**Who it is for**
- A small maker of teaching kits sells through school suppliers and hobby dealers. Pupils aged 12 and up use the kit to learn programming and control.
- The product is a small robot kit that follows a dark line on a pale floor.
- It is a low to middle priced product. Cost matters, but a kit must last several classes. We expect 200 a year.

**What it must do**
- Follow a line of common 19 mm black tape on level indoor floors, and be tuned to each floor while standing on the track.
- Run at 0.15 m/s or more on fresh cells.
- Spin on the spot inside a 280 mm circle.
- Run 4 hours on ordinary 1.5 V household cells, at 6 V nominal and 2.7 W on average.
- Carry 2 N of add-ons anywhere on its top.

**Limits**
- Storage tray: 220 x 200 x 120 mm, wiring included.
- Mass with cells: 550 g at most.
- Survive a 30 N hand on the middle of its top, and a 20 N knock from the front on whatever reads the line.

**Must fit**
- Our add-on range: M3 screws on a 12.7 mm hole pattern.
- Peripheral modules: 2 x 6 contacts on 2.54 mm pitch, ports 22.86 mm apart. At least one port stays free.
- USB mini-B cable for programming.

**Classroom use**
- One press stops the drives, even if the pupil's software hangs. Nothing moves at power-up.
- Reversed cells or a shorted lead do no damage.
- Pupils build it with hand tools, without soldering or glue pots.

**Our shop**
- We have a lathe, a small mill, a laser cutter, filament printers and an electronics bench. Outside firms supply sheet metal, mouldings, powder printing, circuit boards and catalogue parts.

## Design

**Keeping hold of a 19 mm line**

The tape sets the sensors. I use four bought reflective sensors in a row across the nose, 13.6 and 32.0 mm either side of the middle. When the robot is centred, the line lies between the inner pair with about 4 mm to spare on each side. From an inner to an outer sensor is 18.4 mm, less than the tape's width, so a drifting line can't hide between them. Two sensors alone would lose the line at 13.6 + 9.5 = 23 mm of drift; four hold it to 41 mm.

Floors differ, so each sensor slides on a tab and is clamped with its tip 3 to 8 mm above the floor. A comparator board hangs right behind the row, which keeps the leads short. Its threshold trimmer and four lamps face up under open holes in the deck, so a pupil can tune it on the track.

**Two driven wheels and a skid**

Spinning on the spot calls for two wheels driven separately. Four driven wheels would add two servos and two wheels: 2 x (42 + 12.5) = 109 g on a robot of about 480 g. Even without the skid that passes 550 g. A swivelling castor would swing round and kick the tail at each reversal, so the third foot is a plain acetal button.

For the drives I compare geared steppers with continuous-rotation servos. The common small geared stepper turns at about 15 rpm and would need a 190 mm wheel for 0.15 m/s. A standard-size servo turns at 50 rpm, so 58 mm is enough. A 67 mm catalogue wheel gives 5.24 rad/s x 33.5 mm = 0.175 m/s. The servo also brings its own motor bridge and fixing lugs. At 400 wheels a year I buy them with their tyres.

A hard case for the servos is a 2 N load on the last row of holes. The skid then carries about 3.6 N and drags with 1.1 N at a friction of 0.3. Accelerating 0.68 kg at 1 m/s² takes another 0.7 N. That is 0.9 N at each rim, or 0.03 N m, against the servo's lasting 0.10 and its stall torque of 0.30.

The wheel runs on the servo's own bush, with its tread centre 5.2 mm beyond the bush's end. I accept that for this mass; an outer bearing would need a second wall outside the wheel.

**Balance and outline**

The axle is 10 mm ahead of the deck's datum and the skid 105 mm behind the axle. The cells are the heaviest item that I can place, so they hang close before the skid, 65 mm behind the axle. I estimate the centre of mass 30 mm behind the axle and 45 mm up. Then 4.7 N x 30 = 141 N mm hold the skid down. An add-on of 2 N on the front row, 47 mm ahead of the axle, takes 94 of them; at the nose's edge, 55 mm ahead, it takes 110.

The tail sweeps widest in a spin. A square tail would put its corners 147 mm from the axle's middle, a 294 mm circle. A half-round tail of 75.5 mm radius reaches 126 mm, so the circle is 252 mm.

**A deck full of holes**

The deck is one flat plate, 151 x 181 x 3 mm, with 138 holes of 3.8 mm on the 12.7 mm grid. A 1.5 mm aluminium plate would weigh about the same, but pupils will set boards and bare pins on it, and I want it insulating. PLA printed flat needs no tool at 200 a year. It is solid, so that screws don't crush it.

With a 30 N hand on the deck, each wheel pushes up with 11 N, 80 mm outside the column of holes next to the centre line. If only the 60 mm strip between the servo mounts works, less four holes, the stress is 11 x 80 / 67 = 13 MPa. The holes' edges may see twice that; PLA bears about 50.

The servo mounts, sensor carrier and skid bracket are PLA too. Each is printed the way its load or its openings ask, and has brass inserts for the deck's screws. The clips for two of the boards and the blocks for the sensors are sintered PA12, because they have thin springy walls or small keys.

**The knock at the nose**

A 20 N push on a sensor tip acts about 45 mm below the deck. The carrier can pivot on its rear edge, some 18 mm behind its two screws, so they share 20 x 45 / 18 = 50 N. That is little for M3 inserts.

The harder place is beside the window that lets the leads through, where the push tries to part the printed layers. I put a rib behind each end. At the sill, with an outer sensor at its lowest setting, 3 mm of rib and the wall before it would see about 20 MPa if they worked alone. The wall beyond curves back and takes a good share.

**Power that is hard to misuse**

The drives and logic take 0.45 A on average, so 4 hours would ask for 1.8 Ah at a steady 6 V. AAA cells hold about 1 Ah; alkaline AA cells come close to 2 at best at this current. But they average only about 1.2 V each, so four give 4.8 V x 2 Ah = 9.6 Wh, and 2.7 W x 4 h is 10.8. A resettable fuse on the holder's plus tag holds 1.2 A and trips from 2.7 A, above the 2.2 A of both servos starting. A series transistor blocks the supply when the whole set of cells is reversed. It can't help a single reversed cell, which the other three would charge and might make leak. So I buy a holder with recessed plus contacts, though it may cost a little more: two ribs, 6.6 mm apart, stand 0.5 mm proud of each plus stud. A cell's nub, 5.1 mm wide and 1.2 mm high, reaches the stud between them with 1.2 - 0.5 = 0.7 mm to spare. The flat end of a reversed cell stops on the ribs, 0.5 mm short of the stud, and the circuit stays open.

A latch switches the servos' supply without any software. The first of four buttons sets it and frees the drives; the second clears it and stops them. The latch wakes up in the stopped state. A step-up stage keeps the regulator's input at 4.3 V when starting servos pull weak cells down. The servos themselves get no such help, so their torque fades with the cells.

The keyed battery plug is the main switch. This saves a part, but the plug has to be pulled after use.

The controller has five module ports. Across the robot its fixing holes are four pitches apart, and the deck has no hole on its centre line, so the board sits half a pitch to one side and all four standoffs land on the grid. The servo board slides from behind through a clip into the rear port. The button and comparator boards have six-core cables. The servo leads leave through the carrier's window, climb over the nose and run back under the controller.

**Building and servicing**

We solder the boards and the fuse, melt in the inserts and glue the sensors to their blocks. Pupils then do the following:
1. Screw the standoffs and clips to the deck.
2. Fit each servo to its mount, and the mounts, nose and skid under the deck.
3. Lay the servo leads, fit the boards and plug in the signal cables.
4. Stick on the battery holder with its hook-and-loop pad, put in the cells and connect the supply.
5. Push on the wheels and screw them down. The ends of the servo screws clear the tyre by 2.7 mm.

Each servo's standstill is trimmed on the built robot through a 3.4 mm hole in the carrier.

**Against the brief**

- Line: met on geometry; contrast on real floors is to be tested. Tuning on the track: met.
- Speed: met, 0.175 m/s unloaded at 6 V against 0.15. The skid's drag takes at most 0.018 / 0.30 = 6% off. The speed drops as the cells empty.
- Spin: met, 252 mm against 280.
- Four hours at 2.7 W: missed by calculation, 9.6 Wh against 10.8. The average draw must fall below 9.6 / 4 = 2.4 W, or lithium AA cells be allowed, which is still to be asked. The run is then to be tested.
- Add-ons of 2 N: met at rest, 141 against 110 N mm at the nose's edge. With that load, stops harder than about 0.9 m/s² dip the nose, so the drive routines that we supply with the kit must ramp them more gently; they aren't in the model yet. The stop button cuts the drives without a ramp, so the sensor tips may then tap the floor. From 0.175 m/s that is no harder than a fall of 0.175² / (2 x 9.81) = 0.0016 m, or 1.6 mm; whether the clamped sensors keep their height is to be tested.
- Tray: met, about 193 x 181 x 109 mm with the wires, in 220 x 200 x 120.
- Mass: about 480 g by estimate, to be weighed.
- Hand of 30 N: to be tested. The deck bears it by calculation, but in the middle the hand lands first on the controller with its plugs and wires.
- Knock of 20 N: to be tested, because layer strength and the sensors' glue decide it.
- Hole pattern, module ports and USB: met, with a 12.7 mm grid, ports 9 x 2.54 = 22.86 mm apart, a mini-B socket and two ports free.
- Stop and power-up: met by the circuit.
- Reversed cells: met, by the holder's recessed plus contacts for a single cell, and by the circuit as well for a whole set. Shorted lead: to be tested, since tired cells may not trip the fuse quickly.
- Hand tools: met, with small screwdrivers and a 5.5 mm spanner.
- Several classes: not shown. The battery plug's tinned contacts may be rated for only some tens of pulls; their life must be looked up, and a switch added if it falls short.
- Price: not costed.

With no encoders, distances are only as good as the servos' speeds are steady.

design.py (build123d, millimetres) builds the pieces and their assembly, and ends with product, the parts list, where each made piece names the folder of its shop programs. Its other words: bodies: what moves as one, the first standing still; joins: how the copies of a body hold; joints: a tree, each at 0 in the pose drawn; rolls: how it runs on the floor; cables: drawn only; order: each copy with the way it comes from, and how far; show: about six seconds of the product at work; along: threaded on before the wire is fixed; carries: the load of its use; yearly: how many are made in a year; spec: the ratings, loads, sizes and flows of such a product; drives: what moves each axis. Part 1 of 2:

FILE: design.py
"""BeetleBot, a line-following robot kit: a printed deck on two servo-driven wheels and a skid.

The nose points to -y, so the robot's own left is +x.
"""
import math
from collections import Counter

from build123d import *


# ---------------------------------------------------------------- sizes
# Deck
GRID, GRID_HOLE = 12.7, 3.8
DECK_W, DECK_T, DECK_TOP = 151, 3, 56.5
UNDER = DECK_TOP - DECK_T
NOSE_Y, NOSE_R, CORNER_R, TAIL_Y = -65, 138, 42, 40.5
NOSE_CENTRE = NOSE_Y + NOSE_R
FIRST_ROW = -4.5 * GRID
HOLES_IN_ROW = (4, 10, 10, 12, 12, 12, 12, 12, 12, 10, 10, 10, 8, 4)
BED_CHAMFER, LEAD_IN = 0.4, 0.5

# M3 fasteners: ISO 7045 screws, ISO 4032 nuts, ISO 10511 lock nuts, DIN 137 wave washers
M3, M3_CLEAR, M3_CORE, M3_PITCH = 3, 3.4, 2.5, 0.5
NUT_AF, NUT_T, LOCK_NUT_H = 5.5, 2.4, 4
FLANGE_T, INSERT_D, INSERT_L = 5, 4, 4  # brass inserts are melted into the printed flanges
WAVE_WASHER = (3.2, 7, 0.5)  # drawn pressed flat
LARGE_WASHER = (3.2, 9, 0.8)

# Standard-size servo: z along its shaft from the lugs' bearing face, x toward the motor end
SERVO_L, SERVO_W, SHAFT_OFFSET = 40, 20, 10
SERVO_BOTTOM, SERVO_SHOULDER, SERVO_COVER, SERVO_BOSS = -29.5, 4.5, 7, 8.5
SERVO_SEAMS, LEAD_Z, GROMMET_L, NEUTRAL_Z = (-6.5, -26), -26, 1, -16
LUG_L, LUG_W, LUG_T, LUG_HOLES, LUG_RIB = 54, 18.5, 2.5, (48, 10), 1.5
SPLINE_D, SPLINE_ROOT, SPLINE_TEETH, SPLINE_END = 5.9, 5.4, 25, 13  # 25T servo spline
JOURNAL_D, OUTPUT_THREAD = 6, 7

# Catalogue servo wheel with its tyre: z outward from the end of the spline
TYRE_D, WHEEL_W, WHEEL_MID, TYRE_EDGE = 67, 8, 0.7, 1.2
RIM_D, RIM_T, WEB_T = 62, 2.2, 2.5
BEAD_W, BEAD_H = 2, 0.6  # keys the tyre to the rim
HUB_D, HUB_L, SPLINE_PLAY = 10, 4, 0.1
SCREW_SEAT, SEAT_D = 2, 6.5  # leaves the wheel's screw two diameters of thread in the nylon shaft
SLOTS, SLOT_R, SLOT_W, SLOT_ARC = 4, 20, 7.5, 54
DRAFT = 1.5
AXLE_Y, AXLE_Z = -SHAFT_OFFSET, TYRE_D / 2
WHEEL_TURN = {1: 75, -1: 58}

# Servo mount: x outward from the wall's inner face, z up from the deck's underside
MOUNT_X, MOUNT_L, MOUNT_H, MOUNT_WALL = 72.8, 60, 34, 4
MOUNT_REACH, GUSSET, GUSSET_T, WINDOW_PLAY = 34, 9, 2.4, 0.3
PEGS, PEG_D, PEG_H = [(4.5 * GRID, y * GRID) for y in (-1.5, 1.5)], 3.4, 1.2  # locate the mount in two deck holes
MOUNT_HOLES = [(x * GRID, y * GRID) for x in (3.5, 5.5) for y in (-1.5, 1.5)]

# Sensor carrier
CARRIER_INSET, CARRIER_WALL, CARRIER_H, CARRIER_END = 0.5, 3.2, 32, -39
CARRIER_FLANGE, CARRIER_FLANGE_T, BOSS_D = 13, 3.5, 9
WINDOW_W, WINDOW_TOP, SILL, WINDOW_R = 96, 50, 37, 2
RIB_T, RIB_FRONT, RIB_BACK = 5, -53.5, -43  # a rib behind each end of the window takes a knock on the sensors into the flange
CARRIER_HOLES = [(x * GRID, FIRST_ROW) for x in (-1.5, 1.5)]
PAD_R, PAD_T, PAD_W, PAD_BOTTOM = 137.8, 5, 10, 16  # a flat tab behind each sensor
NEUTRAL_HOLE = 3.4  # lets a trimming tool through to each servo's standstill trimmer

# Reflective sensors: a pair on each side of the nose. Each is keyed and glued to a block, which slides on its tab of the carrier.
SENSOR_ANGLES = (-13, -5.5, 5.5, 13)
SENSOR_GAP, SENSOR_W, SENSOR_TIP_W, SENSOR_T, SENSOR_BODY = 6, 18, 10.5, 4.3, 17
STEM_W, SENSOR_H, SENSOR_SLOT, SLOT_FROM, SLOT_TO = 6, 23.5, 2.4, 7.5, 21.5
SLEEVE_D, SLEEVE_TOP, SLEEVE_X = 2.2, 36, (-7.6, -5.2, 5.2, 7.6)  # the leads' sleeves stand straight
BLOCK_T, BLOCK_LIP, BLOCK_PLAY = 2.4, 3.5, 0.25
BLOCK_DROP, BLOCK_RISE = 3, 2  # sets the tips 3 to 8 above the floor
KEYS, KEY_L, KEY_W, KEY_H = (-4, 4), 2.6, 2, 1.5  # stand in the sensor's slot, below and above the screw
SENSOR_SCREW_Z, M2, M2_CLEAR = 22, 2, 2.4  # clamps the block to its tab from behind
SQUARE_NUT, NUT_POCKET, M2_WASHER = (4, 1.2), (4.3, 1.3), (2.2, 5, 0.3)  # the sensor shuts the nut in its block

# Rear skid: a printed bracket and a turned drag button
SKID_Y, SKID_W, SKID_T = 7.5 * GRID, 50, 14
SKID_HOLES = [(x * GRID, SKID_Y) for x in (-1.5, 1.5)]
LEG_TOP, LEG_FOOT, LEG_T, FOOT_T = 14, 8.5, 4, 5
DRAG_D, DRAG_H, SPIGOT_D, SPIGOT_H, DRAG_CHAMFER = 14, 13, 8, 2, 0.4
DRAG_THREAD, DRAG_DRILLED = 8, 10.5

# Boards and their 2.54 mm connectors
PITCH, PIN, PIN_HOLE, PIN_TOP, PIN_TAIL, BOARD_T = 2.54, 0.64, 1, 8.5, 3, 1.6
STANDOFF_H = 10
CONTROLLER_SIZE, CONTROLLER_AT = (58.4, 71.1), (0.5 * GRID, 2 * GRID)
CONTROLLER_HOLES, BOARD_HOLE = [(x * GRID, y * GRID) for x in (-2, 2) for y in (-2.5, 2.5)], 3.2
SOCKET_W, SOCKET_DEPTH, SOCKET_LEGS = 15.7, 8.5, (10.03, 12.57)  # Pmod host socket, 2 x 6
PMOD_PINS = [(k - 2.5) * PITCH for k in range(6)]
PMOD_SPACING, FIRST_SOCKET = 9 * PITCH, -3 * PITCH
SIDE, REAR = CONTROLLER_SIZE[0] / 2, CONTROLLER_SIZE[1] / 2
SOCKETS = {  # mouth x, y and turn
    "J1": (-SIDE, FIRST_SOCKET, 90), "J2": (-SIDE, FIRST_SOCKET + PMOD_SPACING, 90), "J3": (0, REAR, 0),
    "J4": (SIDE, FIRST_SOCKET + PMOD_SPACING, -90), "J5": (SIDE, FIRST_SOCKET, -90)}
THREE_PIN = {  # middle x, y and turn; the jumper stands on pins 2 and 3
    "J11": (-24.5, 3.8, 0), "J12": (-24.5, 26, 0), "J13": (10.3, 29.9, 90),
    "J14": (24.5, 3.8, 180), "J15": (24.5, -17.8, 180), "J16": (9.6, -19.8, 90)}
FOUR_PIN = {"J17": (-15.7, 3.8, 0), "J18": (10.8, -9.6, 90)}  # two rows of two
POWER_HEADER_AT = (16.4, -18.85, 0)  # J6: the front row takes the cells, the rear row feeds the servos
TWO_PIN = {"J19": (-18, -17.8, 0)}
JACK_AT, JACK_W, JACK_L, JACK_H, JACK_FACE, JACK_AXIS = (16.5, -37.6), 9, 14.4, 11, 3.5, 6.5  # 5.5 x 2.1 barrel
JACK_LEGS, JACK_HOLE = [(0, 13.7), (0, 7.7), (4.7, 10.7)], 1.6
JACK_SPRING, JACK_SPRING_AT = (4, 9, 0.3), (0, 6.5, JACK_AXIS - 2.5)
JUMPER_H, JUMPER_ROOF, PLUG_H = 6.5, 0.4, 14
SHROUD_H, SHROUD_WALL, SHROUD_PLAY, PLUG_KEY = 8, 0.8, 0.15, 1.2  # a box header takes its ribbed plug one way only
CONTACT_W, CONTACT_BORE, PLUG_WALL = 1.6, 0.62, 0.6  # a contact or a header's strip grips its pin by 0.02
RESET_AT, BUTTON_W, BUTTON_H, BUTTON_LEGS = (-24.8, -21.9), 6, 3.5, (4.5, 8)
USB_AT, USB_SIZE = (-14.1, -30.2), (7.7, 9.2, 4)  # USB mini-B; the place is that of its pegs
USB_MOUTH = 5.85

# Modules: x across, y from the edge that carries the six-pin header
MODULE_W, HEADER_Y, HEADER_PIN = 20.3, 4.04, 6
SERVO_MODULE_L, BUTTON_MODULE_L = 27, 30
SERVO_HEADERS = [(x, 21.5, 90) for x in (-8, -4, 0, 4)]
SERVO_JUMPER = (-3, 14.8, 0)  # links the terminal to the servos; its header has two pins, unlike theirs
TERMINAL_AT, TERMINAL_SIZE, TERMINAL_PITCH, TERMINAL_WIRE, TERMINAL_HOLE = (4.8, 10.3), (7.6, 7, 9), 3.5, 3.2, 1.2
TERMINAL_BACK, TERMINAL_SCREW, TERMINAL_POLES = 3.1, 4.6, [(0, s * TERMINAL_PITCH / 2) for s in (-1, 1)]
BUTTONS = [(x, y) for y in (13, 23.3) for x in (-5, 5)]
CABLE_PLUG_L, DROOP = 35, 7

# Comparator board, on two posts of the carrier: y runs forward from its rear edge, and its connectors face the floor.
# The threshold trimmer and the four lamps are on its back, each under an open hole of the deck
COMPARATOR_W, COMPARATOR_L, COMPARATOR_Y = 72, 24, -2 * GRID
COMPARATOR_HOLES, COMPARATOR_HEADER_X = [(x * GRID, 1.5 * GRID) for x in (-2, 2)], -2 * GRID
TRIMMER_AT, LAMPS = (1.5 * GRID, 0.5 * GRID), [(x * GRID, 1.5 * GRID) for x in (-2.5, -0.5, 0.5, 2.5)]
SENSOR_HEADERS, SENSOR_PLUG_H = [(x, 11.6, 0) for x in (-27, -9, 9, 27)], 9
POSTS, POST_ARM = [(x, COMPARATOR_Y - y) for x, y in COMPARATOR_HOLES], 8

# Clips: they lift a module to the upper row of the controller's sockets
CLIP_L, CLIP_BASE, CLIP_WALL, CLIP_SLOT = 16, 2.6, 1.6, 4
CLIP_PLAY, SLIDE_PLAY, CATCH_PLAY = 0.1, 0.4, 0.35  # beside a board that snaps in, beside one that slides in, and under the barbs
LEDGE, BARB, BARB_H = 0.9, 0.5, 1.7  # how far they reach in over the board's edge
NOTCH_R, BUTTON_NOTCH = 0.8, 15.5  # a rib in each wall sits in a notch of the button board, so that its plug can't push it along
TONGUE_W, CLIP_PEG_D, CLIP_PEG_H, FUNNEL = 7, 3.5, 2, 1  # two pegs in deck holes line the servo module's clip up with its socket
MODULE_Z = STANDOFF_H + PITCH
CATCH_Z = MODULE_Z + BOARD_T + CATCH_PLAY
SERVO_CLIP_HOLE, BUTTON_CLIP_HOLE, BUTTON_TURN = (0.5 * GRID, 5.5 * GRID), (4.5 * GRID, 6.5 * GRID), 27

# Holder for four AA cells, on a hook-and-loop pad under the deck. It lies close before the skid, to keep the tail down
HOLDER_Y, HOLDER_W, HOLDER_L, HOLDER_H, HOLDER_LIP, HOLDER_WALL = 55, 62, 59, 15.5, 11.6, 1.5
CELL_D, CELL_L, BAY_D, CELL_PITCH, CELL_Z = 14.3, 50.3, 14.6, 15.1, 8.7  # AA cell, IEC 60086
CONTACT_T, STUD_H, RIVET_D, TAG_L = 0.4, 0.6, 2, 3
STUD_RECESS, NUB_GAP, NUB_RIB = 0.5, 6.6, 2  # ribs beside each plus stud keep a reversed cell's flat end off it
HOOK_PAD, HOOK_PAD_Y = (30, 40, 3), 45
FUSE_W, FUSE_T, FUSE_L = 6, 3, 20  # a resettable strap fuse, sleeved, between the plus tag and the red lead

ON_BASE = (Align.CENTER, Align.CENTER, Align.MIN)
HANGING = (Align.CENTER, Align.CENTER, Align.MAX)


# ---------------------------------------------------------------- printed pieces
def deck_outline(inset=0):
    """A flat arc with round corners at the nose, straight sides and a half-round tail."""
    half, radius = DECK_W / 2 - inset, NOSE_R - inset
    corner = NOSE_CENTRE - math.sqrt(radius**2 - half**2)
    with BuildSketch() as outline:
        with BuildLine():
            ThreePointArc((-half, corner), (0, NOSE_Y + inset), (half, corner))
            Line((half, corner), (half, TAIL_Y))
            ThreePointArc((half, TAIL_Y), (0, TAIL_Y + half), (-half, TAIL_Y))
            Line((-half, TAIL_Y), (-half, corner))
        make_face()
        fillet(outline.vertices().group_by(Axis.Y)[0], CORNER_R - inset)
    return outline.sketch


def make_deck():
    with BuildPart() as deck:
        extrude(deck_outline(), DECK_T, dir=(0, 0, 1))
        chamfer(deck.edges().group_by(Axis.Z)[0], BED_CHAMFER)
        with BuildSketch():
            for row, count in enumerate(HOLES_IN_ROW):
                with Locations((0, FIRST_ROW + row * GRID)), GridLocations(GRID, 0, count, 1):
                    Circle(GRID_HOLE / 2)
        extrude(amount=DECK_T, mode=Mode.SUBTRACT)
    return deck.part


def insert_seats(holes, mouth=0):
    """What is cut from a flange for its inserts: a hole right through, with a lead-in on the face at z = mouth."""
    with BuildPart() as seats:
        with Locations(*holes):
            Cylinder(INSERT_D / 2, FLANGE_T, align=HANGING)
        with Locations(*[Location((x, y, mouth), (0 if mouth else 180, 0, 0)) for x, y in holes]):
            Cone(INSERT_D / 2 + BED_CHAMFER, INSERT_D / 2 - 0.1, BED_CHAMFER + 0.1, align=ON_BASE)
    return seats.part


def make_servo_mount():
    axle = AXLE_Z - UNDER
    with BuildPart() as mount:
        # flange under the deck
        Box(MOUNT_REACH, MOUNT_L, FLANGE_T, align=(Align.MAX, Align.CENTER, Align.MAX))
        add(insert_seats([(x - MOUNT_X, y) for x, y in MOUNT_HOLES]), mode=Mode.SUBTRACT)
        with Locations(*[(x - MOUNT_X, y) for x, y in PEGS]):
            Cone(PEG_D / 2, PEG_D / 2 - LEAD_IN, PEG_H, align=ON_BASE)
        # wall
        Box(MOUNT_WALL, MOUNT_L, MOUNT_H, align=(Align.MIN, Align.CENTER, Align.MAX))
        chamfer(mount.faces().sort_by(Axis.X)[-1].edges(), BED_CHAMFER)
        # a gusset at each end
        with BuildSketch(*[Plane.XZ.offset(s * (MOUNT_L - GUSSET_T) / 2) for s in (-1, 1)]):
            Polygon((0, -FLANGE_T), (-2 * GUSSET, -FLANGE_T), (0, -FLANGE_T - GUSSET), align=None)
        extrude(amount=GUSSET_T / 2, both=True)
        # window and holes of a standard-size servo, with notches for its ribs and a lead-in
        with BuildSketch(Plane.YZ), Locations((0, axle)):
            Rectangle(SERVO_L + 2 * WINDOW_PLAY, SERVO_W + 2 * WINDOW_PLAY)
            Rectangle(LUG_L, LUG_RIB + 2 * WINDOW_PLAY)
            with GridLocations(*LUG_HOLES, 2, 2):
                Circle(M3_CLEAR / 2)
        extrude(amount=MOUNT_WALL, mode=Mode.SUBTRACT)
        with BuildSketch(Plane.YZ), Locations((0, axle)):
            Rectangle(SERVO_L + 2 * (WINDOW_PLAY + LEAD_IN), SERVO_W + 2 * (WINDOW_PLAY + LEAD_IN))
        extrude(amount=2 * LEAD_IN, taper=45, mode=Mode.SUBTRACT)
    return mount.part


def station(angle, z=0):
    """The face of the carrier's tab for one sensor; -y points away from the robot."""
    return Pos(0, NOSE_CENTRE, z) * Rot(0, 0, angle) * Pos(0, -PAD_R, 0)


def nose_band(width):
    """A strip inside the deck's front edge."""
    with BuildSketch() as band:
        add(deck_outline(CARRIER_INSET))
        add(deck_outline(CARRIER_INSET + width), mode=Mode.SUBTRACT)
        with Locations((0, CARRIER_END)):
            Rectangle(DECK_W, DECK_W, align=(Align.CENTER, Align.MAX), mode=Mode.INTERSECT)
    return band.sketch


def make_sensor_carrier():
    with BuildPart() as carrier:
        extrude(nose_band(CARRIER_WALL), CARRIER_H, dir=(0, 0, -1))
        with BuildSketch(*[Plane.YZ.offset(s * (WINDOW_W / 2 - WINDOW_R + RIB_T / 2)) for s in (-1, 1)]):  # ribs, rounded by the window's corners
            Polygon((RIB_FRONT, -CARRIER_FLANGE_T), (RIB_FRONT, -CARRIER_H), (RIB_BACK, -CARRIER_FLANGE_T), align=None)
        extrude(amount=RIB_T / 2, both=True)
        with BuildSketch(Plane.XZ), Locations((0, (WINDOW_TOP + SILL) / 2 - UNDER)):
            RectangleRounded(WINDOW_W, WINDOW_TOP - SILL, WINDOW_R)
        extrude(amount=-NOSE_Y, mode=Mode.SUBTRACT)
        extrude(nose_band(CARRIER_FLANGE), CARRIER_FLANGE_T, dir=(0, 0, -1))
        with BuildSketch():  # bosses for the deck's screws, and the comparator's posts
            with Locations(*CARRIER_HOLES):
                Circle(BOSS_D / 2)
            with Locations(*[(x, y - POST_ARM / 2) for x, y in POSTS]):
                SlotCenterToCenter(POST_ARM, BOSS_D, rotation=90)
        extrude(amount=-FLANGE_T)
        add([insert_seats(CARRIER_HOLES), insert_seats(POSTS, -FLANGE_T)], mode=Mode.SUBTRACT)
        with BuildSketch(), Locations((0, FIRST_ROW - GRID_HOLE / 2)):  # keeps the deck's middle holes open
            RectangleRounded(2 * GRID, GRID, 3, align=(Align.CENTER, Align.MIN))
        extrude(amount=-FLANGE_T, mode=Mode.SUBTRACT)
        with Locations(*[station(a, PAD_BOTTOM - UNDER) for a in SENSOR_ANGLES]):
            Box(PAD_W, PAD_T, SILL - PAD_BOTTOM, align=(Align.CENTER, Align.MIN, Align.MIN))
        with Locations(*[station(a, SILL - UNDER) for a in SENSOR_ANGLES]):  # notches that guide the blocks
            Box(PAD_W + 2 * BLOCK_PLAY, 4 * PAD_T, BLOCK_LIP + BLOCK_DROP, align=HANGING, mode=Mode.SUBTRACT)
        with BuildSketch(*[Plane(station(a, SENSOR_SCREW_Z - UNDER + (BLOCK_RISE - BLOCK_DROP) / 2) * Rot(90, 0, 0)) for a in SENSOR_ANGLES]):
            SlotCenterToCenter(BLOCK_RISE + BLOCK_DROP, M2_CLEAR, rotation=90)
        extrude(amount=2 * PAD_T, both=True, mode=Mode.SUBTRACT)
        with BuildSketch(Plane.XZ), Locations((0, AXLE_Z - UNDER)), GridLocations(2 * (MOUNT_X + NEUTRAL_Z), 0, 2, 1):
            Circle(NEUTRAL_HOLE / 2)
        extrude(amount=-NOSE_Y, mode=Mode.SUBTRACT)
    return carrier.part


def make_sensor_block():
    """Its lip runs in a notch of the carrier's sill, and its keys place the sensor. The origin is on the screw."""
    top, bottom = SILL - SENSOR_SCREW_Z, PAD_BOTTOM - SENSOR_SCREW_Z
    face = Plane.XZ.offset(BLOCK_T)
    with BuildPart() as block:
        with BuildSketch(Plane.YZ):
            Polygon((0, bottom), (0, top - BLOCK_LIP), (PAD_T, top - BLOCK_LIP), (PAD_T, top), (-BLOCK_T, top), (-BLOCK_T, bottom), align=None)
        extrude(amount=PAD_W / 2, both=True)
        chamfer(block.edges().filter_by(Axis.X).group_by(Axis.Z)[-1] + block.edges().filter_by(Axis.Z).group_by(Axis.Y)[-1], 0.3)
        with BuildSketch(face), Locations(*[(0, z) for z in KEYS]):
            SlotOverall(KEY_L, KEY_W, rotation=90)
        extrude(amount=KEY_H)
        chamfer(block.edges().group_by(Axis.Y)[0], 0.3)
        with BuildSketch(face):
            Rectangle(NUT_POCKET[0], NUT_POCKET[0])
        extrude(amount=-NUT_POCKET[1], mode=Mode.SUBTRACT)
        Cylinder(M2_CLEAR / 2, 2 * BLOCK_T, rotation=(90, 0, 0), mode=Mode.SUBTRACT)
    return block.part


def make_skid_bracket():
    foot = DRAG_H - UNDER
    with BuildPart() as bracket:
        with BuildSketch(Plane.XZ) as frame:
            Rectangle(SKID_W, FLANGE_T, align=(Align.CENTER, Align.MAX))
            Polygon((LEG_TOP, -FLANGE_T), (-LEG_TOP, -FLANGE_T), (-LEG_FOOT, foot), (LEG_FOOT, foot), align=None)
            Polygon((LEG_TOP - LEG_T, -FLANGE_T), (LEG_T - LEG_TOP, -FLANGE_T), (LEG_T - LEG_FOOT - 1, foot + FOOT_T),
                    (LEG_FOOT - LEG_T + 1, foot + FOOT_T), align=None, mode=Mode.SUBTRACT)
            fillet([v for v in frame.vertices() if v.Y < -1], 1)
        extrude(amount=SKID_T / 2, both=True)
        add(insert_seats([(x, 0) for x, y in SKID_HOLES]), mode=Mode.SUBTRACT)
        Cylinder(3.5, FLANGE_T, align=HANGING, mode=Mode.SUBTRACT)  # way for the driver
        with Locations((0, 0, foot)):
            Cylinder(M3_CLEAR / 2, FOOT_T, align=ON_BASE, mode=Mode.SUBTRACT)
            Cylinder(SPIGOT_D / 2 + 0.2, SPIGOT_H + 0.2, align=ON_BASE, mode=Mode.SUBTRACT)
            Cone(SPIGOT_D / 2 + 0.2 + LEAD_IN, SPIGOT_D / 2, LEAD_IN + 0.2, align=ON_BASE, mode=Mode.SUBTRACT)
    return bracket.part


def clip_section(play):
    """Two springy walls with a ledge and a barb for the board's edges."""
    edge = MODULE_W / 2
    inner, outer = edge + play, edge + play + CLIP_WALL
    with BuildSketch() as section:
        Polygon((0, 0), (outer, 0), (outer, CATCH_Z + BARB_H), (inner + LEAD_IN, CATCH_Z + BARB_H), (edge - BARB, CATCH_Z + 0.3),
                (edge - BARB, CATCH_Z), (inner, CATCH_Z), (inner, MODULE_Z), (edge - LEDGE, MODULE_Z),
                (edge - LEDGE, MODULE_Z - 0.8), (inner, MODULE_Z - 2), (inner, CLIP_BASE), (0, CLIP_BASE), align=None)
        fillet([v for v in section.vertices() if v.X > 1 and v.Y < CLIP_BASE + 1], 1)
        mirror(about=Plane.YZ)
    return section.sketch


def make_module_clip():
    """The button board snaps in from above."""
    with BuildPart() as clip:
        with BuildSketch(Plane.XZ):
            add(clip_section(CLIP_PLAY))
        extrude(amount=CLIP_L / 2, both=True)
        with Locations((0, 0, MODULE_Z)), GridLocations(MODULE_W + 2 * CLIP_PLAY, 0, 2, 1):
            Cylinder(NOTCH_R - CLIP_PLAY, CATCH_Z - MODULE_Z, align=ON_BASE)
        with BuildSketch():
            SlotCenterToCenter(2 * CLIP_SLOT, M3_CLEAR, rotation=90)
        extrude(amount=CLIP_BASE, mode=Mode.SUBTRACT)
    return clip.part


def make_servo_clip():
    """The servo board slides through it from behind, into the controller's socket."""
    with BuildPart() as clip:
        with BuildSketch(Plane.XZ):
            add(clip_section(SLIDE_PLAY))
        extrude(amount=CLIP_L / 2, both=True)
        with BuildSketch(Plane.XZ.offset(-CLIP_L / 2)), Locations((0, (MODULE_Z + CATCH_Z) / 2)):  # lead-in
            Rectangle(MODULE_W + 2 * SLIDE_PLAY + FUNNEL, CATCH_Z - MODULE_Z + FUNNEL)
        extrude(amount=FUNNEL, taper=30, mode=Mode.SUBTRACT)
        with BuildSketch():
            SlotCenterToCenter(2 * GRID, TONGUE_W, rotation=90)
        extrude(amount=CLIP_BASE)
        with GridLocations(0, 2 * GRID, 1, 2):
            Cylinder(CLIP_PEG_D / 2, CLIP_PEG_H, align=HANGING)
        chamfer(clip.edges().group_by(Axis.Z)[0], LEAD_IN)
        Cylinder(M3_CLEAR / 2, CLIP_BASE, align=ON_BASE, mode=Mode.SUBTRACT)
    return clip.part


# ---------------------------------------------------------------- turned piece
def make_drag_button():
    """z = 0 is the shoulder under the bracket's foot."""
    r, s, c = DRAG_D / 2, SPIGOT_D / 2, DRAG_CHAMFER
    with BuildPart() as button:
        with BuildSketch(Plane.XZ):
            with BuildLine():
                Polyline((0, -DRAG_H), (0, SPIGOT_H), (s - c, SPIGOT_H), (s, SPIGOT_H - c), (s, 0), (r - c, 0), (r, -c), (r, r - DRAG_H))
                RadiusArc((r, r - DRAG_H), (0, -DRAG_H), r)
            make_face()
        revolve(axis=Axis.Z)
        with Locations((0, 0, SPIGOT_H)):
            Cylinder(M3 / 2, DRAG_THREAD, align=HANGING, mode=Mode.SUBTRACT)
            Cylinder(M3_CORE / 2, DRAG_DRILLED, align=HANGING, mode=Mode.SUBTRACT)
    return button.part


# ---------------------------------------------------------------- bought wheel
def spline(play=0):
    """Section of the 25-tooth servo spline."""
    with BuildSketch() as section:
        Polygon(*[Vector(((SPLINE_D, SPLINE_ROOT)[k % 2] + play) / 2, 0).rotate(Axis.Z, k * 180 / SPLINE_TEETH)
                  for k in range(2 * SPLINE_TEETH)], align=None)
    return section.sketch


LEAN = math.tan(math.radians(DRAFT))
WHEEL_IN, WHEEL_OUT = WHEEL_MID - WHEEL_W / 2, WHEEL_MID + WHEEL_W / 2
RIM_SEAT = [  # radius and z of the face that the tyre lies on
    (RIM_D / 2 - LEAN * (WHEEL_W - BEAD_W) / 2, WHEEL_IN), (RIM_D / 2, WHEEL_MID - BEAD_W / 2),
    (RIM_D / 2 + BEAD_H, WHEEL_MID - BEAD_W / 2), (RIM_D / 2 + BEAD_H, WHEEL_MID + BEAD_W / 2),
    (RIM_D / 2, WHEEL_MID + BEAD_W / 2), (RIM_D / 2 - LEAN * (WHEEL_W - BEAD_W) / 2, WHEEL_OUT)]


def wheel_section():
    inside = RIM_D / 2 - RIM_T
    with BuildSketch() as section:
        Polygon((0, -HUB_L), (HUB_D / 2 - LEAN * HUB_L, -HUB_L), (HUB_D / 2, 0), (inside, 0),
                (inside - LEAN * WHEEL_IN, WHEEL_IN), *RIM_SEAT, (inside + LEAN * (WHEEL_OUT - WEB_T), WHEEL_OUT),
                (inside, WEB_T), (0, WEB_T), align=None)
        fillet([v for v in section.vertices() if 0 < v.X < RIM_D / 2 - 1 and -1 < v.Y < WEB_T + 1], 0.8)  # roots of the web
        fillet([v for v in section.vertices() if math.isclose(v.X, RIM_D / 2)], 0.55)  # roots of the bead
    return section.sketch


def make_wheel():
    with BuildPart() as wheel:
        with BuildSketch(Plane.XZ):
            add(wheel_section())
        revolve(axis=Axis.Z)
        with BuildSketch(), PolarLocations(0, SLOTS):
            SlotArc(Edge.make_circle(SLOT_R, start_angle=-SLOT_ARC / 2, end_angle=SLOT_ARC / 2), SLOT_W)
        extrude(amount=WEB_T, mode=Mode.SUBTRACT)
        extrude(spline(SPLINE_PLAY), HUB_L, dir=(0, 0, -1), mode=Mode.SUBTRACT)
        with Locations((0, 0, -HUB_L)):  # lead-in for the spline
            Cone(SPLINE_D / 2 + 0.3, SPLINE_ROOT / 2 - 0.1, 0.65, align=ON_BASE, mode=Mode.SUBTRACT)
        Cylinder(M3_CLEAR / 2, WEB_T, align=ON_BASE, mode=Mode.SUBTRACT)
        with Locations((0, 0, SCREW_SEAT)):
            Cone(SEAT_D / 2, SEAT_D / 2 + LEAD_IN, WEB_T - SCREW_SEAT, align=ON_BASE, mode=Mode.SUBTRACT)
    return wheel.part


def make_tyre():
    shoulder = TYRE_D / 2 - LEAN * WHEEL_W / 2
    with BuildPart() as tyre:
        with BuildSketch(Plane.XZ) as section:
            Polygon((RIM_D / 2 - 1, WHEEL_OUT), (RIM_D / 2 - 1, WHEEL_IN), (shoulder, WHEEL_IN), (TYRE_D / 2, WHEEL_MID),
                    (shoulder, WHEEL_OUT), align=None)
            fillet(section.vertices().group_by(Axis.X)[-2], TYRE_EDGE)
            add(wheel_section(), mode=Mode.SUBTRACT)
        revolve(axis=Axis.Z)
    return tyre.part


# ---------------------------------------------------------------- circuit boards, bare
def header_pins(ways, rows=1):
    return [((k - (ways - 1) / 2) * PITCH, (r - (rows - 1) / 2) * PITCH) for r in range(rows) for k in range(ways)]


def on_board(x, y, turn=0):
    """A part's place on the top of a board."""
    return Pos(x, y, BOARD_T) * Rot(0, 0, turn)


def drilled(places, pins, d=PIN_HOLE):
    """The holes that parts at these places need in their board."""
    with BuildSketch() as holes:
        with Locations(*[Pos(x, y) * Rot(0, 0, turn) for x, y, turn in places]), Locations(*pins):
            Circle(d / 2)
    return holes.sketch


def make_controller_board():
    with BuildPart() as board:
        with BuildSketch():
            Rectangle(*CONTROLLER_SIZE)
            with Locations(*CONTROLLER_HOLES):
                Circle(BOARD_HOLE / 2, mode=Mode.SUBTRACT)
            add(drilled(SOCKETS.values(), [(x, -y) for x in PMOD_PINS for y in SOCKET_LEGS]), mode=Mode.SUBTRACT)
            add(drilled(THREE_PIN.values(), header_pins(3)), mode=Mode.SUBTRACT)
            add(drilled([*FOUR_PIN.values(), POWER_HEADER_AT], header_pins(2, 2)), mode=Mode.SUBTRACT)
            add(drilled(TWO_PIN.values(), header_pins(2)), mode=Mode.SUBTRACT)
            add(drilled([(*JACK_AT, 0)], JACK_LEGS, JACK_HOLE), mode=Mode.SUBTRACT)
        extrude(amount=BOARD_T)
    return board.part


def module_board(width, length, header_x, *holes):
    with BuildPart() as board:
        with BuildSketch():
            Rectangle(width, length, align=(Align.CENTER, Align.MIN))
            add([drilled([(header_x, HEADER_Y, 0)], header_pins(6)), *holes], mode=Mode.SUBTRACT)
        extrude(amount=BOARD_T)
    return board.part


def make_servo_board():
    return module_board(MODULE_W, SERVO_MODULE_L, 0, drilled(SERVO_HEADERS, header_pins(3)), drilled([SERVO_JUMPER], header_pins(2)),
                        drilled([(*TERMINAL_AT, 0)], TERMINAL_POLES, TERMINAL_HOLE))


def make_button_board():
    notches = drilled([(0, BUTTON_NOTCH, 0)], [(s * MODULE_W / 2, 0) for s in (-1, 1)], 2 * NOTCH_R)
    return module_board(MODULE_W, BUTTON_MODULE_L, 0, notches)


def make_comparator_board():
    return module_board(COMPARATOR_W, COMPARATOR_L, COMPARATOR_HEADER_X, drilled(SENSOR_HEADERS, header_pins(4)),
                        drilled([(0, 0, 0)], COMPARATOR_HOLES, BOARD_HOLE))


# ---------------------------------------------------------------- bought connectors: each a housing and its contacts
# Stamped spring contacts are drawn as solid boxes
def bent_pin(start, leg, height):
    """Side view of a pin that runs from y = start to y = leg and turns down through the board."""
    way, h = math.copysign(PIN / 2, leg - start), PIN / 2
    with BuildSketch() as side:
        Polygon((start, height + h), (leg + way, height + h), (leg + way, -PIN_TAIL), (leg - way, -PIN_TAIL),
                (leg - way, height - h), (start, height - h), align=None)
        fillet(side.vertices().group_by(Axis.Y)[-1].sort_by_distance((start, height))[-1], 0.6)
    return side.sketch


def socket_bars(width, front, back):
    """A square bar along each of a socket's twelve ways, between two depths behind its mouth."""
    with BuildPart() as bars:
        with BuildSketch(Plane.XZ.offset(front)), Locations((0, PITCH)), Locations(*header_pins(6, 2)):
            Rectangle(width, width)
        extrude(amount=back - front)
    return bars.part


def make_socket():
    """Housing of a right-angle 2 x 6 socket; the mouth is at y = 0 and faces +y."""
    with BuildPart() as socket:
        Box(SOCKET_W, SOCKET_DEPTH, 2 * PITCH, align=(Align.CENTER, Align.MAX, Align.MIN))
        add(socket_bars(PIN_HOLE, 0, SOCKET_DEPTH), mode=Mode.SUBTRACT)
        add(socket_bars(CONTACT_W, PLUG_WALL, SOCKET_DEPTH - PLUG_WALL), mode=Mode.SUBTRACT)
    return socket.part


def make_socket_contact(row):
    """A box that grips its pin, and a tail that turns down through the board."""
    height = (row + 0.5) * PITCH
    with BuildPart() as contact:
        with Locations((0, -PLUG_WALL, height)):
            Box(CONTACT_W, SOCKET_DEPTH - 2 * PLUG_WALL, CONTACT_W, align=(Align.CENTER, Align.MAX, Align.CENTER))
            Box(CONTACT_BORE, HEADER_PIN, CONTACT_BORE, align=(Align.CENTER, Align.MAX, Align.CENTER), mode=Mode.SUBTRACT)
        with BuildSketch(Plane.YZ):
            add(bent_pin(1 - SOCKET_DEPTH, -SOCKET_LEGS[row], height))
        extrude(amount=PIN / 2, both=True)
    return contact.part


def make_header(ways, rows=1):
    with BuildPart() as header:
        Box(ways * PITCH, rows * PITCH, PITCH, align=ON_BASE)
        chamfer(header.edges().filter_by(Axis.Z), 0.4)
        with Locations(*header_pins(ways, rows)):
            Box(CONTACT_BORE, CONTACT_BORE, PITCH, align=ON_BASE, mode=Mode.SUBTRACT)
    return header.part


def plug_size(ways, rows):
    return ways * PITCH - 0.1, rows * PITCH - 0.1


def make_box_header(ways, rows=1):
    """Shrouded header; the slot in its +y wall takes the plug's rib."""
    width, depth = (size + 2 * SHROUD_PLAY for size in plug_size(ways, rows))
    with BuildPart() as header:
        Box(width + 2 * SHROUD_WALL, depth + 2 * SHROUD_WALL, SHROUD_H, align=ON_BASE)
        with Locations((0, 0, PITCH)):
            Box(width, depth, SHROUD_H, align=ON_BASE, mode=Mode.SUBTRACT)
        chamfer(header.faces().sort_by(Axis.Z)[-1].inner_wires()[0].edges(), 0.4)
        with Locations((0, 0, PITCH)):
            Box(PLUG_KEY + 2 * SHROUD_PLAY, 2 * depth, SHROUD_H, align=(Align.CENTER, Align.MIN, Align.MIN), mode=Mode.SUBTRACT)
        with Locations(*header_pins(ways, rows)):
            Box(CONTACT_BORE, CONTACT_BORE, PITCH, align=ON_BASE, mode=Mode.SUBTRACT)
    return header.part


def make_pin(tail=PIN_TAIL):
    with BuildPart() as pin:
        with Locations((0, 0, -tail)):
            Box(PIN, PIN, tail + PIN_TOP, align=ON_BASE)
    return pin.part


def make_bent_pin():
    """Pin of a module's right-angle header; it points to -y."""
    with BuildPart() as pin:
        with BuildSketch(Plane.YZ):
            add(bent_pin(-HEADER_PIN, HEADER_Y, PITCH / 2))
        extrude(amount=PIN / 2, both=True)
    return pin.part


def plug_room(ways, height, bridged, rows=1):
    """What a plug's contacts fill: a box on each pin, and a crimp for each wire or one bridge across."""
    with BuildPart() as room:
        with Locations((0, 0, PLUG_WALL)), Locations(*header_pins(ways, rows)):
            Box(CONTACT_W, CONTACT_W, height - 2 * PLUG_WALL, align=ON_BASE)
            if not bridged:
                Cylinder(0.65, height - PLUG_WALL, align=ON_BASE)
        if bridged:
            with Locations((0, 0, height / 2)):
                Box(PITCH, CONTACT_W, height / 2)
    return room.part


def make_plug(ways, rows=1, height=PLUG_H, keyed=False):
    """Crimp housing that is pushed down over its pins; a window shows each contact's catch."""
    width, depth = plug_size(ways, rows)
    with BuildPart() as plug:
        Box(width, depth, height, align=ON_BASE)
        chamfer(plug.edges().group_by(Axis.Z)[-1], 0.25)
        if keyed:
            with Locations((0, depth / 2, 0)):
                Box(PLUG_KEY, SHROUD_PLAY + SHROUD_WALL, SHROUD_H - PITCH, align=(Align.CENTER, Align.MIN, Align.MIN))
        add(plug_room(ways, height, False, rows), mode=Mode.SUBTRACT)
        with Locations(*header_pins(ways, rows)):
            Box(PIN_HOLE, PIN_HOLE, height, align=ON_BASE, mode=Mode.SUBTRACT)
        with Locations(*[(x, math.copysign(depth / 2, y - 0.1), height / 2) for x, y in header_pins(ways, rows)]):
            Box(1.2, 1, 2.4, align=ON_BASE, mode=Mode.SUBTRACT)
    return plug.part


def make_jumper():
    """Closed at the top."""
    with BuildPart() as jumper:
        Box(*plug_size(2, 1), JUMPER_H, align=ON_BASE)
        chamfer(jumper.edges().group_by(Axis.Z)[-1], 0.25)
        add(plug_room(2, JUMPER_H, True), mode=Mode.SUBTRACT)
        with Locations(*header_pins(2)):
            Box(PIN_HOLE, PIN_HOLE, JUMPER_H - JUMPER_ROOF, align=ON_BASE, mode=Mode.SUBTRACT)
    return jumper.part


def make_plug_contact(ways=1, height=PLUG_H, bridged=False):
    """A crimp contact, or the bridge of a jumper."""
    with BuildPart() as contact:
        add(plug_room(ways, height, bridged))
        with Locations(*header_pins(ways)):
            Box(CONTACT_BORE, CONTACT_BORE, JUMPER_H, align=ON_BASE, mode=Mode.SUBTRACT)
    return contact.part


def make_cable_plug(droop=0):
    """Six-way plug under its heat-shrink sleeve; the mouth is at y = 0 and the cable leaves toward +y."""
    sections = ((14, 16.2, 3.8, 0), (17, 13, 4.6, 0.04), (20, 9.6, 5.8, 0.14), (27, 8.6, 6.4, 0.5), (CABLE_PLUG_L, 9.2, 6.8, 1))
    with BuildPart() as plug:  # housing, contacts and sleeve as one solid
        for y, width, height, sag in sections:
            with BuildSketch(Plane.XZ.offset(-y)), Locations((0, -sag * droop)):
                RectangleRounded(width, height, height * (0.25 + 0.2 * (y > 14)))
        loft(ruled=True)
        extrude(plug.faces().sort_by(Axis.Y)[0], sections[0][0])
        with Locations(*[(x, 0) for x in PMOD_PINS]):
            Box(CONTACT_BORE, HEADER_PIN + 0.2, CONTACT_BORE, align=(Align.CENTER, Align.MIN, Align.CENTER), mode=Mode.SUBTRACT)
    return plug.part


def make_barrel_socket():
    with BuildPart() as jack:  # housing, pin and legs as one solid
        with BuildSketch(Plane.XZ):
            Rectangle(JACK_W - 0.6, JACK_AXIS, align=(Align.CENTER, Align.MIN))
            with Locations((0, JACK_AXIS)):
                Circle(JACK_W / 2 - 0.3)
        extrude(amount=-JACK_L)
        Box(JACK_W, JACK_FACE, JACK_H, align=(Align.CENTER, Align.MIN, Align.MIN))
        with BuildSketch(Plane.XZ), Locations((0, JACK_AXIS)):
            Circle(3.2)
        extrude(amount=-10, mode=Mode.SUBTRACT)
        with Locations((0, 5.5, JACK_AXIS)):
            Cylinder(1, 9, rotation=(90, 0, 0))
        with Locations((0, 0, -PIN_TAIL)), Locations(*JACK_LEGS):
            Box(1.1, 1, 2 * PIN_TAIL, align=ON_BASE)
        with Locations(JACK_SPRING_AT):
            Box(*JACK_SPRING, mode=Mode.SUBTRACT)
    return jack.part


def make_barrel_spring():
    """The leaf that presses on the plug's sleeve."""
    with BuildPart() as leaf:  # drawn flat
        Box(*JACK_SPRING)
    return leaf.part


def terminal_room():
    """What the metal of one pole fills: a cage, a screw and a leg."""
    with BuildPart() as room:
        Cylinder(1.3, TERMINAL_SCREW, align=ON_BASE)
        Box(4, 2.8, 3.6)
        Cylinder(0.45, TERMINAL_WIRE + PIN_TAIL, align=HANGING)
    return room.part


def make_terminal():
    """Two-pole screw terminal; the wires enter from +x along z = 0."""
    depth, width, height = TERMINAL_SIZE
    with BuildPart() as terminal:
        with BuildSketch(Plane.XZ), Locations((-TERMINAL_BACK, -TERMINAL_WIRE)):
            Polygon((0, 0), (depth, 0), (depth, height - 3), (depth - 1.6, height), (0.6, height), (0, height - 3), align=None)
        extrude(amount=width / 2, both=True)
        room = terminal_room()
        with Locations(*TERMINAL_POLES):
            add(room, mode=Mode.SUBTRACT)
            Cylinder(1.4, height, align=ON_BASE, mode=Mode.SUBTRACT)
            Box(depth, 2.4, 2.6, align=(Align.MIN, Align.CENTER, Align.CENTER), mode=Mode.SUBTRACT)
    return terminal.part


def make_terminal_clamp():
    with BuildPart() as clamp:
        add(terminal_room())
        Box(4, 2, 1.6, mode=Mode.SUBTRACT)
        with Locations((0, 0, TERMINAL_SCREW)):
            Box(3, 0.5, 1.2, mode=Mode.SUBTRACT)
    return clamp.part


def make_button():
    """Body and plunger of a 6 x 6 tactile switch."""
    with BuildPart() as button:
        Box(BUTTON_W, BUTTON_W, BUTTON_H - 0.3, align=ON_BASE)
        Cylinder(1.75, BUTTON_H + 0.8, align=ON_BASE)
        with GridLocations(4.4, 4.4, 2, 2):
            Cylinder(0.55, BUTTON_H + 0.3, align=ON_BASE)
    return button.part


def make_button_frame():
    """Its steel cover and four legs."""
    with BuildPart() as frame:
        with BuildSketch(Plane.XY.offset(BUTTON_H)):
            Rectangle(BUTTON_W, BUTTON_W)
            Circle(1.8, mode=Mode.SUBTRACT)
            with GridLocations(4.4, 4.4, 2, 2):
                Circle(0.55, mode=Mode.SUBTRACT)
        extrude(amount=-0.3)
        with BuildSketch(*[Plane.YZ.offset(s * BUTTON_LEGS[0] / 2) for s in (-1, 1)]), Locations((BUTTON_W / 2, 0)):
            Polygon((0, 0), (1.5, 0), (1.5, 0.3), (0.5, 0.3), (0.5, 1.8), (0, 1.8), align=None)
            mirror(about=Plane.YZ)
        extrude(amount=0.35, both=True)
    return frame.part


def make_usb_socket():
    """The mouth is at y = 0 and faces -y."""
    width, length, height = USB_SIZE
    with BuildPart() as shell:  # shell and tongue as one solid, without its five contacts
        with BuildSketch(Plane.XZ) as mouth:
            Polygon((0, 0), (width / 2 - 0.5, 0), (width / 2 - 0.5, 1.2), (width / 2, 1.8), (width / 2, height), (0, height), align=None)
            mirror(about=Plane.YZ)
        extrude(amount=-length)
        extrude(offset(mouth.sketch, -0.4, kind=Kind.INTERSECTION, mode=Mode.PRIVATE), 6, dir=(0, 1, 0), mode=Mode.SUBTRACT)
        with Locations((0, 4, 2.3)):  # tongue
            Box(5, 6, 1)
        with BuildSketch(Plane.XY.offset(height)):  # the slit round the latch, a slit on each side of it, and two stakes
            with Locations((0, 3.4)):
                Trapezoid(3.4, 4.8, 82)
            with Locations((0, 3.15)):
                Trapezoid(2.6, 4.3, 82, mode=Mode.SUBTRACT)
            with Locations((0, 3)), GridLocations(5.4, 0, 2, 1):
                SlotOverall(3.8, 0.7, rotation=90)
            with Locations((0, 7.4)), GridLocations(5, 0, 2, 1):
                Circle(0.45)
        extrude(amount=-0.4, mode=Mode.SUBTRACT)
        with Locations((0, USB_MOUTH)), GridLocations(0, 5.4, 1, 2):  # solder tabs
            Box(width + 2.4, 1.4, 0.35, align=ON_BASE)
    return shell.part


# ---------------------------------------------------------------- bought units
def make_servo_case():
    with BuildPart() as case:
        with BuildSketch(Plane.XY.offset(SERVO_BOTTOM)), Locations((SHAFT_OFFSET, 0)):
            RectangleRounded(SERVO_L, SERVO_W, 1.2)
        extrude(amount=SERVO_SHOULDER - SERVO_BOTTOM)
        chamfer(case.edges().group_by(Axis.Z)[0] + case.edges().group_by(Axis.Z)[-1], 0.6)
        # seams of gear cover, middle case and lid
        with BuildSketch(*[Plane.XY.offset(z) for z in SERVO_SEAMS]), Locations((SHAFT_OFFSET, 0)):
            Rectangle(SERVO_L + 1, SERVO_W + 1)
            RectangleRounded(SERVO_L - 0.5, SERVO_W - 0.5, 1, mode=Mode.SUBTRACT)
        extrude(amount=0.3, mode=Mode.SUBTRACT)
        # slotted lugs and their ribs
        with BuildSketch(), Locations((SHAFT_OFFSET, 0)):
            RectangleRounded(LUG_L, LUG_W, 1.5)
            with GridLocations(*LUG_HOLES, 2, 2):
                Circle(2.1, mode=Mode.SUBTRACT)
            with GridLocations(LUG_L, LUG_HOLES[1], 2, 2):
                Rectangle(LUG_L - LUG_HOLES[0], 2.4, mode=Mode.SUBTRACT)
        extrude(amount=-LUG_T)
        with BuildSketch(Plane.XZ), Locations((SHAFT_OFFSET, 0)):
            Polygon((1 - LUG_L / 2, 0), (LUG_L / 2 - 1, 0), (SERVO_L / 2, 2), (-SERVO_L / 2, 2), align=None)
        extrude(amount=LUG_RIB / 2, both=True)
        # raised gear cover and the boss of the output bush
        with BuildSketch(Plane.XY.offset(SERVO_SHOULDER)):
            Circle(SERVO_W / 2 - 0.8)
            with Locations((13, 0)):
                RectangleRounded(24, SERVO_W - 4, 2)
        extrude(amount=SERVO_COVER - SERVO_SHOULDER)
        Cylinder(JOURNAL_D, SERVO_BOSS, align=ON_BASE)
        Cylinder(JOURNAL_D / 2 + 0.03, SERVO_BOSS, align=ON_BASE, mode=Mode.SUBTRACT)
        Cylinder(JOURNAL_D - 0.9, 3.1, align=ON_BASE, mode=Mode.SUBTRACT)
        # four long screws in the lid, the grommet and the trimmer's hole
        with Locations((SHAFT_OFFSET, 0, SERVO_BOTTOM)), GridLocations(SERVO_L - 5.6, SERVO_W - 5.6, 2, 2):
            Cylinder(1.8, 1.6, align=ON_BASE, mode=Mode.SUBTRACT)
            Cylinder(1.5, 1.6, align=ON_BASE)
        end = SHAFT_OFFSET - SERVO_L / 2
        with Locations((end, 0, LEAD_Z)):
            Box(2 * GROMMET_L, 6.5, 3.5)
        with Locations((end, 0, NEUTRAL_Z)):
            Cylinder(1.5, 5, rotation=(0, 90, 0), mode=Mode.SUBTRACT)
    return case.part


def make_servo_output():
    with BuildPart() as output:
        with Locations((0, 0, 0.05)):
            Cylinder(JOURNAL_D - 1, 3, align=ON_BASE)
            Cylinder(JOURNAL_D / 2, SERVO_BOSS + 0.2, align=ON_BASE)
        with BuildSketch(Plane.XY.offset(SPLINE_END)):
            add(spline())
        extrude(amount=SERVO_BOSS - SPLINE_END)
        Cone(SPLINE_ROOT / 2 - 0.1 + SPLINE_END, SPLINE_ROOT / 2 - 0.1, SPLINE_END, align=ON_BASE, mode=Mode.INTERSECT)  # lead-in
        with Locations((0, 0, SPLINE_END)):
            Cylinder(M3 / 2, OUTPUT_THREAD, align=HANGING, mode=Mode.SUBTRACT)
    return output.part

def make_sensor():
    """z = 0 is the tip, y = 0 the back face."""
    w, tip, stem = SENSOR_W / 2, SENSOR_TIP_W / 2, STEM_W / 2
    with BuildPart() as sensor:
        with BuildSketch(Plane.XZ):
            Polygon((0, 0), (tip, 0), (w, SENSOR_BODY - 3), (w, SENSOR_BODY), (stem, SENSOR_BODY), (stem, SENSOR_H - 0.6),
                    (stem - 0.6, SENSOR_H), (0, SENSOR_H), align=None)
            mirror(about=Plane.YZ)
            with Locations((0, (SLOT_FROM + SLOT_TO) / 2)):
                SlotOverall(SLOT_TO - SLOT_FROM, SENSOR_SLOT, rotation=90, mode=Mode.SUBTRACT)
        extrude(amount=SENSOR_T)
        with Locations(*[Location((s * tip / 2, -SENSOR_T / 2, 0), (0, s * 10, 0)) for s in (-1, 1)]):  # lens wells
            Cylinder(1.5, 4, mode=Mode.SUBTRACT)
        with Locations(*[(x, -SENSOR_T / 2, SENSOR_BODY) for x in SLEEVE_X]):
            Cylinder(SLEEVE_D / 2, SLEEVE_TOP - SENSOR_BODY, align=ON_BASE)
    return sensor.part


CELL_X = [(k - 1.5) * CELL_PITCH for k in range(4)]
HOLDER_END = HOLDER_L / 2 - HOLDER_WALL
SPRING_L = 2 * (HOLDER_END - CONTACT_T) - STUD_H - CELL_L


def make_battery_holder():
    with BuildPart() as holder:
        with BuildSketch():
            RectangleRounded(HOLDER_W, HOLDER_L, 1)
        extrude(amount=HOLDER_H)
        with Locations((0, 0, HOLDER_LIP)):
            Box(HOLDER_W, 2 * HOLDER_END, HOLDER_H, align=ON_BASE, mode=Mode.SUBTRACT)
        with Locations(*[(x, 0, CELL_Z) for x in CELL_X]):
            Cylinder(BAY_D / 2, 2 * HOLDER_END, rotation=(90, 0, 0), mode=Mode.SUBTRACT)
        with Locations((0, 0, HOLDER_WALL)), GridLocations(0, 2 * HOLDER_END - 7, 1, 2):
            Box(HOLDER_W - 2, 7, HOLDER_H, align=ON_BASE, mode=Mode.SUBTRACT)
        with Locations(*[(x, 0, CELL_Z) for x in CELL_X]):
            Cylinder(RIVET_D / 2, HOLDER_L, rotation=(90, 0, 0), mode=Mode.SUBTRACT)
        rib = STUD_H + STUD_RECESS
        with Locations(*[(x + s * (NUB_GAP + NUB_RIB) / 2, (1, -1)[k % 2] * (HOLDER_END - CONTACT_T - rib / 2), 0)
                         for k, x in enumerate(CELL_X) for s in (-1, 1)]):  # only a cell's nub passes between them
            Box(NUB_RIB, rib, HOLDER_LIP, align=ON_BASE)
    return holder.part


def make_contact(springs=(), studs=()):
    """A strip riveted to the holder's end wall, with a conical spring or a stud for each cell. A single one has a tag for its lead."""
    poles = [*springs, *studs]
    with BuildPart() as contact:
        with BuildSketch():
            RectangleRounded(max(poles) - min(poles) + 9, 9, 2)
        extrude(amount=CONTACT_T)
        for x in springs:  # a coil 7 long when free, drawn as a cone at its fitted length
            with Locations((x, 0, CONTACT_T)):
                Cone(4, 2.5, SPRING_L, align=ON_BASE)
                Cone(3.4, 1.9, SPRING_L, align=ON_BASE, mode=Mode.SUBTRACT)
        for x in studs:
            with Locations((x, 0, CONTACT_T)):
                Cylinder(2.5, STUD_H, align=ON_BASE)
        with Locations(*[(x, 0) for x in poles]):
            Cylinder(RIVET_D / 2, TAG_L if len(poles) == 1 else HOLDER_WALL, align=HANGING)
            with Locations((0, 0, -HOLDER_WALL)):
                Cylinder(RIVET_D, CONTACT_T, align=HANGING)
    return contact.part


def make_cell():
    with BuildPart() as cell:
        Cylinder(CELL_D / 2, CELL_L - 1.2, align=ON_BASE)
        chamfer(cell.edges().filter_by(GeomType.CIRCLE), 0.4)
        Cylinder(2.55, CELL_L, align=ON_BASE)
    return cell.part


def make_hook_pad():
    with BuildPart() as pad:  # both halves as one block
        Box(*HOOK_PAD, align=ON_BASE)
    return pad.part


def make_fuse():
    """It is soldered to the tag at z = 0; the lead leaves at its other end."""
    with BuildPart() as fuse:  # strap, tabs and sleeve as one solid
        with BuildSketch():
            SlotOverall(FUSE_W, FUSE_T)
        extrude(amount=FUSE_L)
        chamfer(fuse.edges().group_by(Axis.Z)[-1], 0.6)
        Cylinder(RIVET_D / 2 + 0.02, TAG_L - HOLDER_WALL - CONTACT_T, align=ON_BASE, mode=Mode.SUBTRACT)
    return fuse.part


# ---------------------------------------------------------------- standard parts
def make_screw(length, d=M3, head=5.6, height=2.4):
    """ISO 7045 pan head screw with a cross recess."""
    with BuildPart() as screw:
        with BuildSketch(Plane.XZ):
            with BuildLine():
                Polyline((0, height), (0, -length), (d / 2 - 0.35, -length), (d / 2, 0.35 - length), (d / 2, 0), (head / 2, 0), (head / 2, 0.42 * height))
                ThreePointArc((head / 2, 0.42 * height), (0.42 * head, 0.75 * height), (0.26 * head, height))
                Line((0.26 * head, height), (0, height))
            make_face()
        revolve(axis=Axis.Z)
        with BuildSketch(Plane.XZ, Plane.YZ):
            Polygon((0.3 * head, height), (-0.3 * head, height), (-0.4, 0.25 * height), (0.4, 0.25 * height), align=None)
        extrude(amount=0.35, both=True, mode=Mode.SUBTRACT)
    return screw.part


def make_hexagon(height):
    """An M3 nut, or a standoff tapped right through."""
    with BuildPart() as nut:
        with BuildSketch():
            RegularPolygon(NUT_AF / 2, 6, major_radius=False, rotation=30)
            Circle(M3 / 2, mode=Mode.SUBTRACT)
        extrude(amount=height)
    return nut.part


def make_lock_nut():
    with BuildPart() as nut:
        add(make_hexagon(NUT_T))
        with Locations((0, 0, NUT_T)):  # collar with the nylon ring
            Cone(2.6, 2.2, LOCK_NUT_H - NUT_T, align=ON_BASE)
            Cylinder(M3 / 2, LOCK_NUT_H, align=ON_BASE, mode=Mode.SUBTRACT)
    return nut.part


def make_square_nut():
    with BuildPart() as nut:
        with BuildSketch():
            Rectangle(SQUARE_NUT[0], SQUARE_NUT[0])
            Circle(M2 / 2, mode=Mode.SUBTRACT)
        extrude(amount=SQUARE_NUT[1])
    return nut.part


def make_insert():
    """Heat-set insert M3."""
    with BuildPart() as insert:  # without its knurl
        Cylinder(INSERT_D / 2, INSERT_L, align=HANGING)
        Cylinder(M3 / 2, INSERT_L, align=HANGING, mode=Mode.SUBTRACT)
    return insert.part


def make_washer(bore, outside, thickness):
    with BuildPart() as washer:
        with BuildSketch():
            Circle(outside / 2)
            Circle(bore / 2, mode=Mode.SUBTRACT)
        extrude(amount=thickness)
    return washer.part


# ---------------------------------------------------------------- places
FLIP, LYING = Rot(180, 0, 0), Rot(-90, 0, 0)
SIDES = (1, -1)
MOUNTS = [Rot(0, 0, turn) * Pos(MOUNT_X, 0, UNDER) for turn in (0, 180)]
SERVOS = [Plane((s * MOUNT_X, AXLE_Y, AXLE_Z), x_dir=(0, 1, 0), z_dir=(s, 0, 0)).location for s in SIDES]
WHEELS = [servo * Rot(0, 0, s * WHEEL_TURN[s]) for servo, s in zip(SERVOS, SIDES)]
LUGS = [servo * Pos(SHAFT_OFFSET + i * LUG_HOLES[0] / 2, j * LUG_HOLES[1] / 2) for servo in SERVOS for i in (-1, 1) for j in (-1, 1)]
MOUNT_SCREWS = [(s * x, y) for s in SIDES for x, y in MOUNT_HOLES]
WASHER_SCREWS = CARRIER_HOLES + SKID_HOLES
SENSORS = [station(a, SENSOR_GAP) * Pos(0, -BLOCK_T, 0) for a in SENSOR_ANGLES]
SENSOR_SCREWS = [station(a, SENSOR_SCREW_Z) * LYING for a in SENSOR_ANGLES]
STANDOFFS = [(CONTROLLER_AT[0] + x, CONTROLLER_AT[1] + y) for x, y in CONTROLLER_HOLES]
CONTROLLER = Pos(*CONTROLLER_AT, DECK_TOP + STANDOFF_H)
SOCKET_PLACES = {name: CONTROLLER * on_board(*place) for name, place in SOCKETS.items()}
SERVO_CLIP = Pos(*SERVO_CLIP_HOLE, DECK_TOP)
BUTTON_CLIP_SCREW = Pos(*BUTTON_CLIP_HOLE, DECK_TOP) * Rot(0, 0, BUTTON_TURN)
BUTTON_CLIP = BUTTON_CLIP_SCREW * Pos(0, -CLIP_SLOT)
CLIP_SCREWS = [SERVO_CLIP * Pos(0, 0, -DECK_T) * FLIP, BUTTON_CLIP_SCREW * Pos(0, 0, CLIP_BASE)]  # the first has its head above the holder
COMPARATOR = Pos(0, COMPARATOR_Y, UNDER - FLANGE_T) * FLIP
INSERTS = [*[Pos(x, y, UNDER) for x, y in MOUNT_SCREWS + WASHER_SCREWS], *[COMPARATOR * Pos(x, y) for x, y in COMPARATOR_HOLES]]
BOARD_SCREWS = [*[CONTROLLER * on_board(x, y) for x, y in CONTROLLER_HOLES], *[COMPARATOR * on_board(x, y) for x, y in COMPARATOR_HOLES]]
SERVO_MODULE = CONTROLLER * Pos(0, REAR, PITCH)
BUTTON_MODULE = BUTTON_CLIP * Pos(0, -BUTTON_NOTCH, MODULE_Z)
SENSOR_MODULE = COMPARATOR * Pos(COMPARATOR_HEADER_X, 0)
MODULES = (SERVO_MODULE, BUTTON_MODULE, SENSOR_MODULE)
UPPER_ROWS = [SOCKET_PLACES[name] * Pos(0, 0, 1.5 * PITCH) for name in ("J2", "J4")]
CHANGERS = [row * LYING for row in UPPER_ROWS]
HOST_PLUGS = [row * Pos(0, PITCH) for row in UPPER_ROWS]
MODULE_PLUGS = [module * on_board(0, 0, 180) * Pos(0, 0, PITCH / 2) for module in (SENSOR_MODULE, BUTTON_MODULE)]
THREE_PIN_PLACES = [*[CONTROLLER * on_board(*p) for p in THREE_PIN.values()], *[SERVO_MODULE * on_board(*p) for p in SERVO_HEADERS]]
FOUR_PIN_PLACES = [CONTROLLER * on_board(*p) for p in FOUR_PIN.values()]
TWO_PIN_PLACES = [CONTROLLER * on_board(*TWO_PIN["J19"]), SERVO_MODULE * on_board(*SERVO_JUMPER)]
ROWS = [Pos(0, s * PITCH / 2, PITCH) for s in (-1, 1)]
JUMPERS = [*[p * Pos(PITCH / 2, 0, PITCH) for p in THREE_PIN_PLACES[:6]], *[p * row for p in FOUR_PIN_PLACES for row in ROWS],
           *[p * Pos(0, 0, PITCH) for p in TWO_PIN_PLACES]]
POWER_HEADER = CONTROLLER * on_board(*POWER_HEADER_AT)
POWER_PLUG = POWER_HEADER * Pos(0, 0, PITCH)
JACK = CONTROLLER * on_board(*JACK_AT)
SERVO_PLUGS = [p * Pos(0, 0, PITCH) for p in THREE_PIN_PLACES[:-3:-1]]
SENSOR_HEADER_PLACES = [COMPARATOR * on_board(*p) for p in SENSOR_HEADERS]
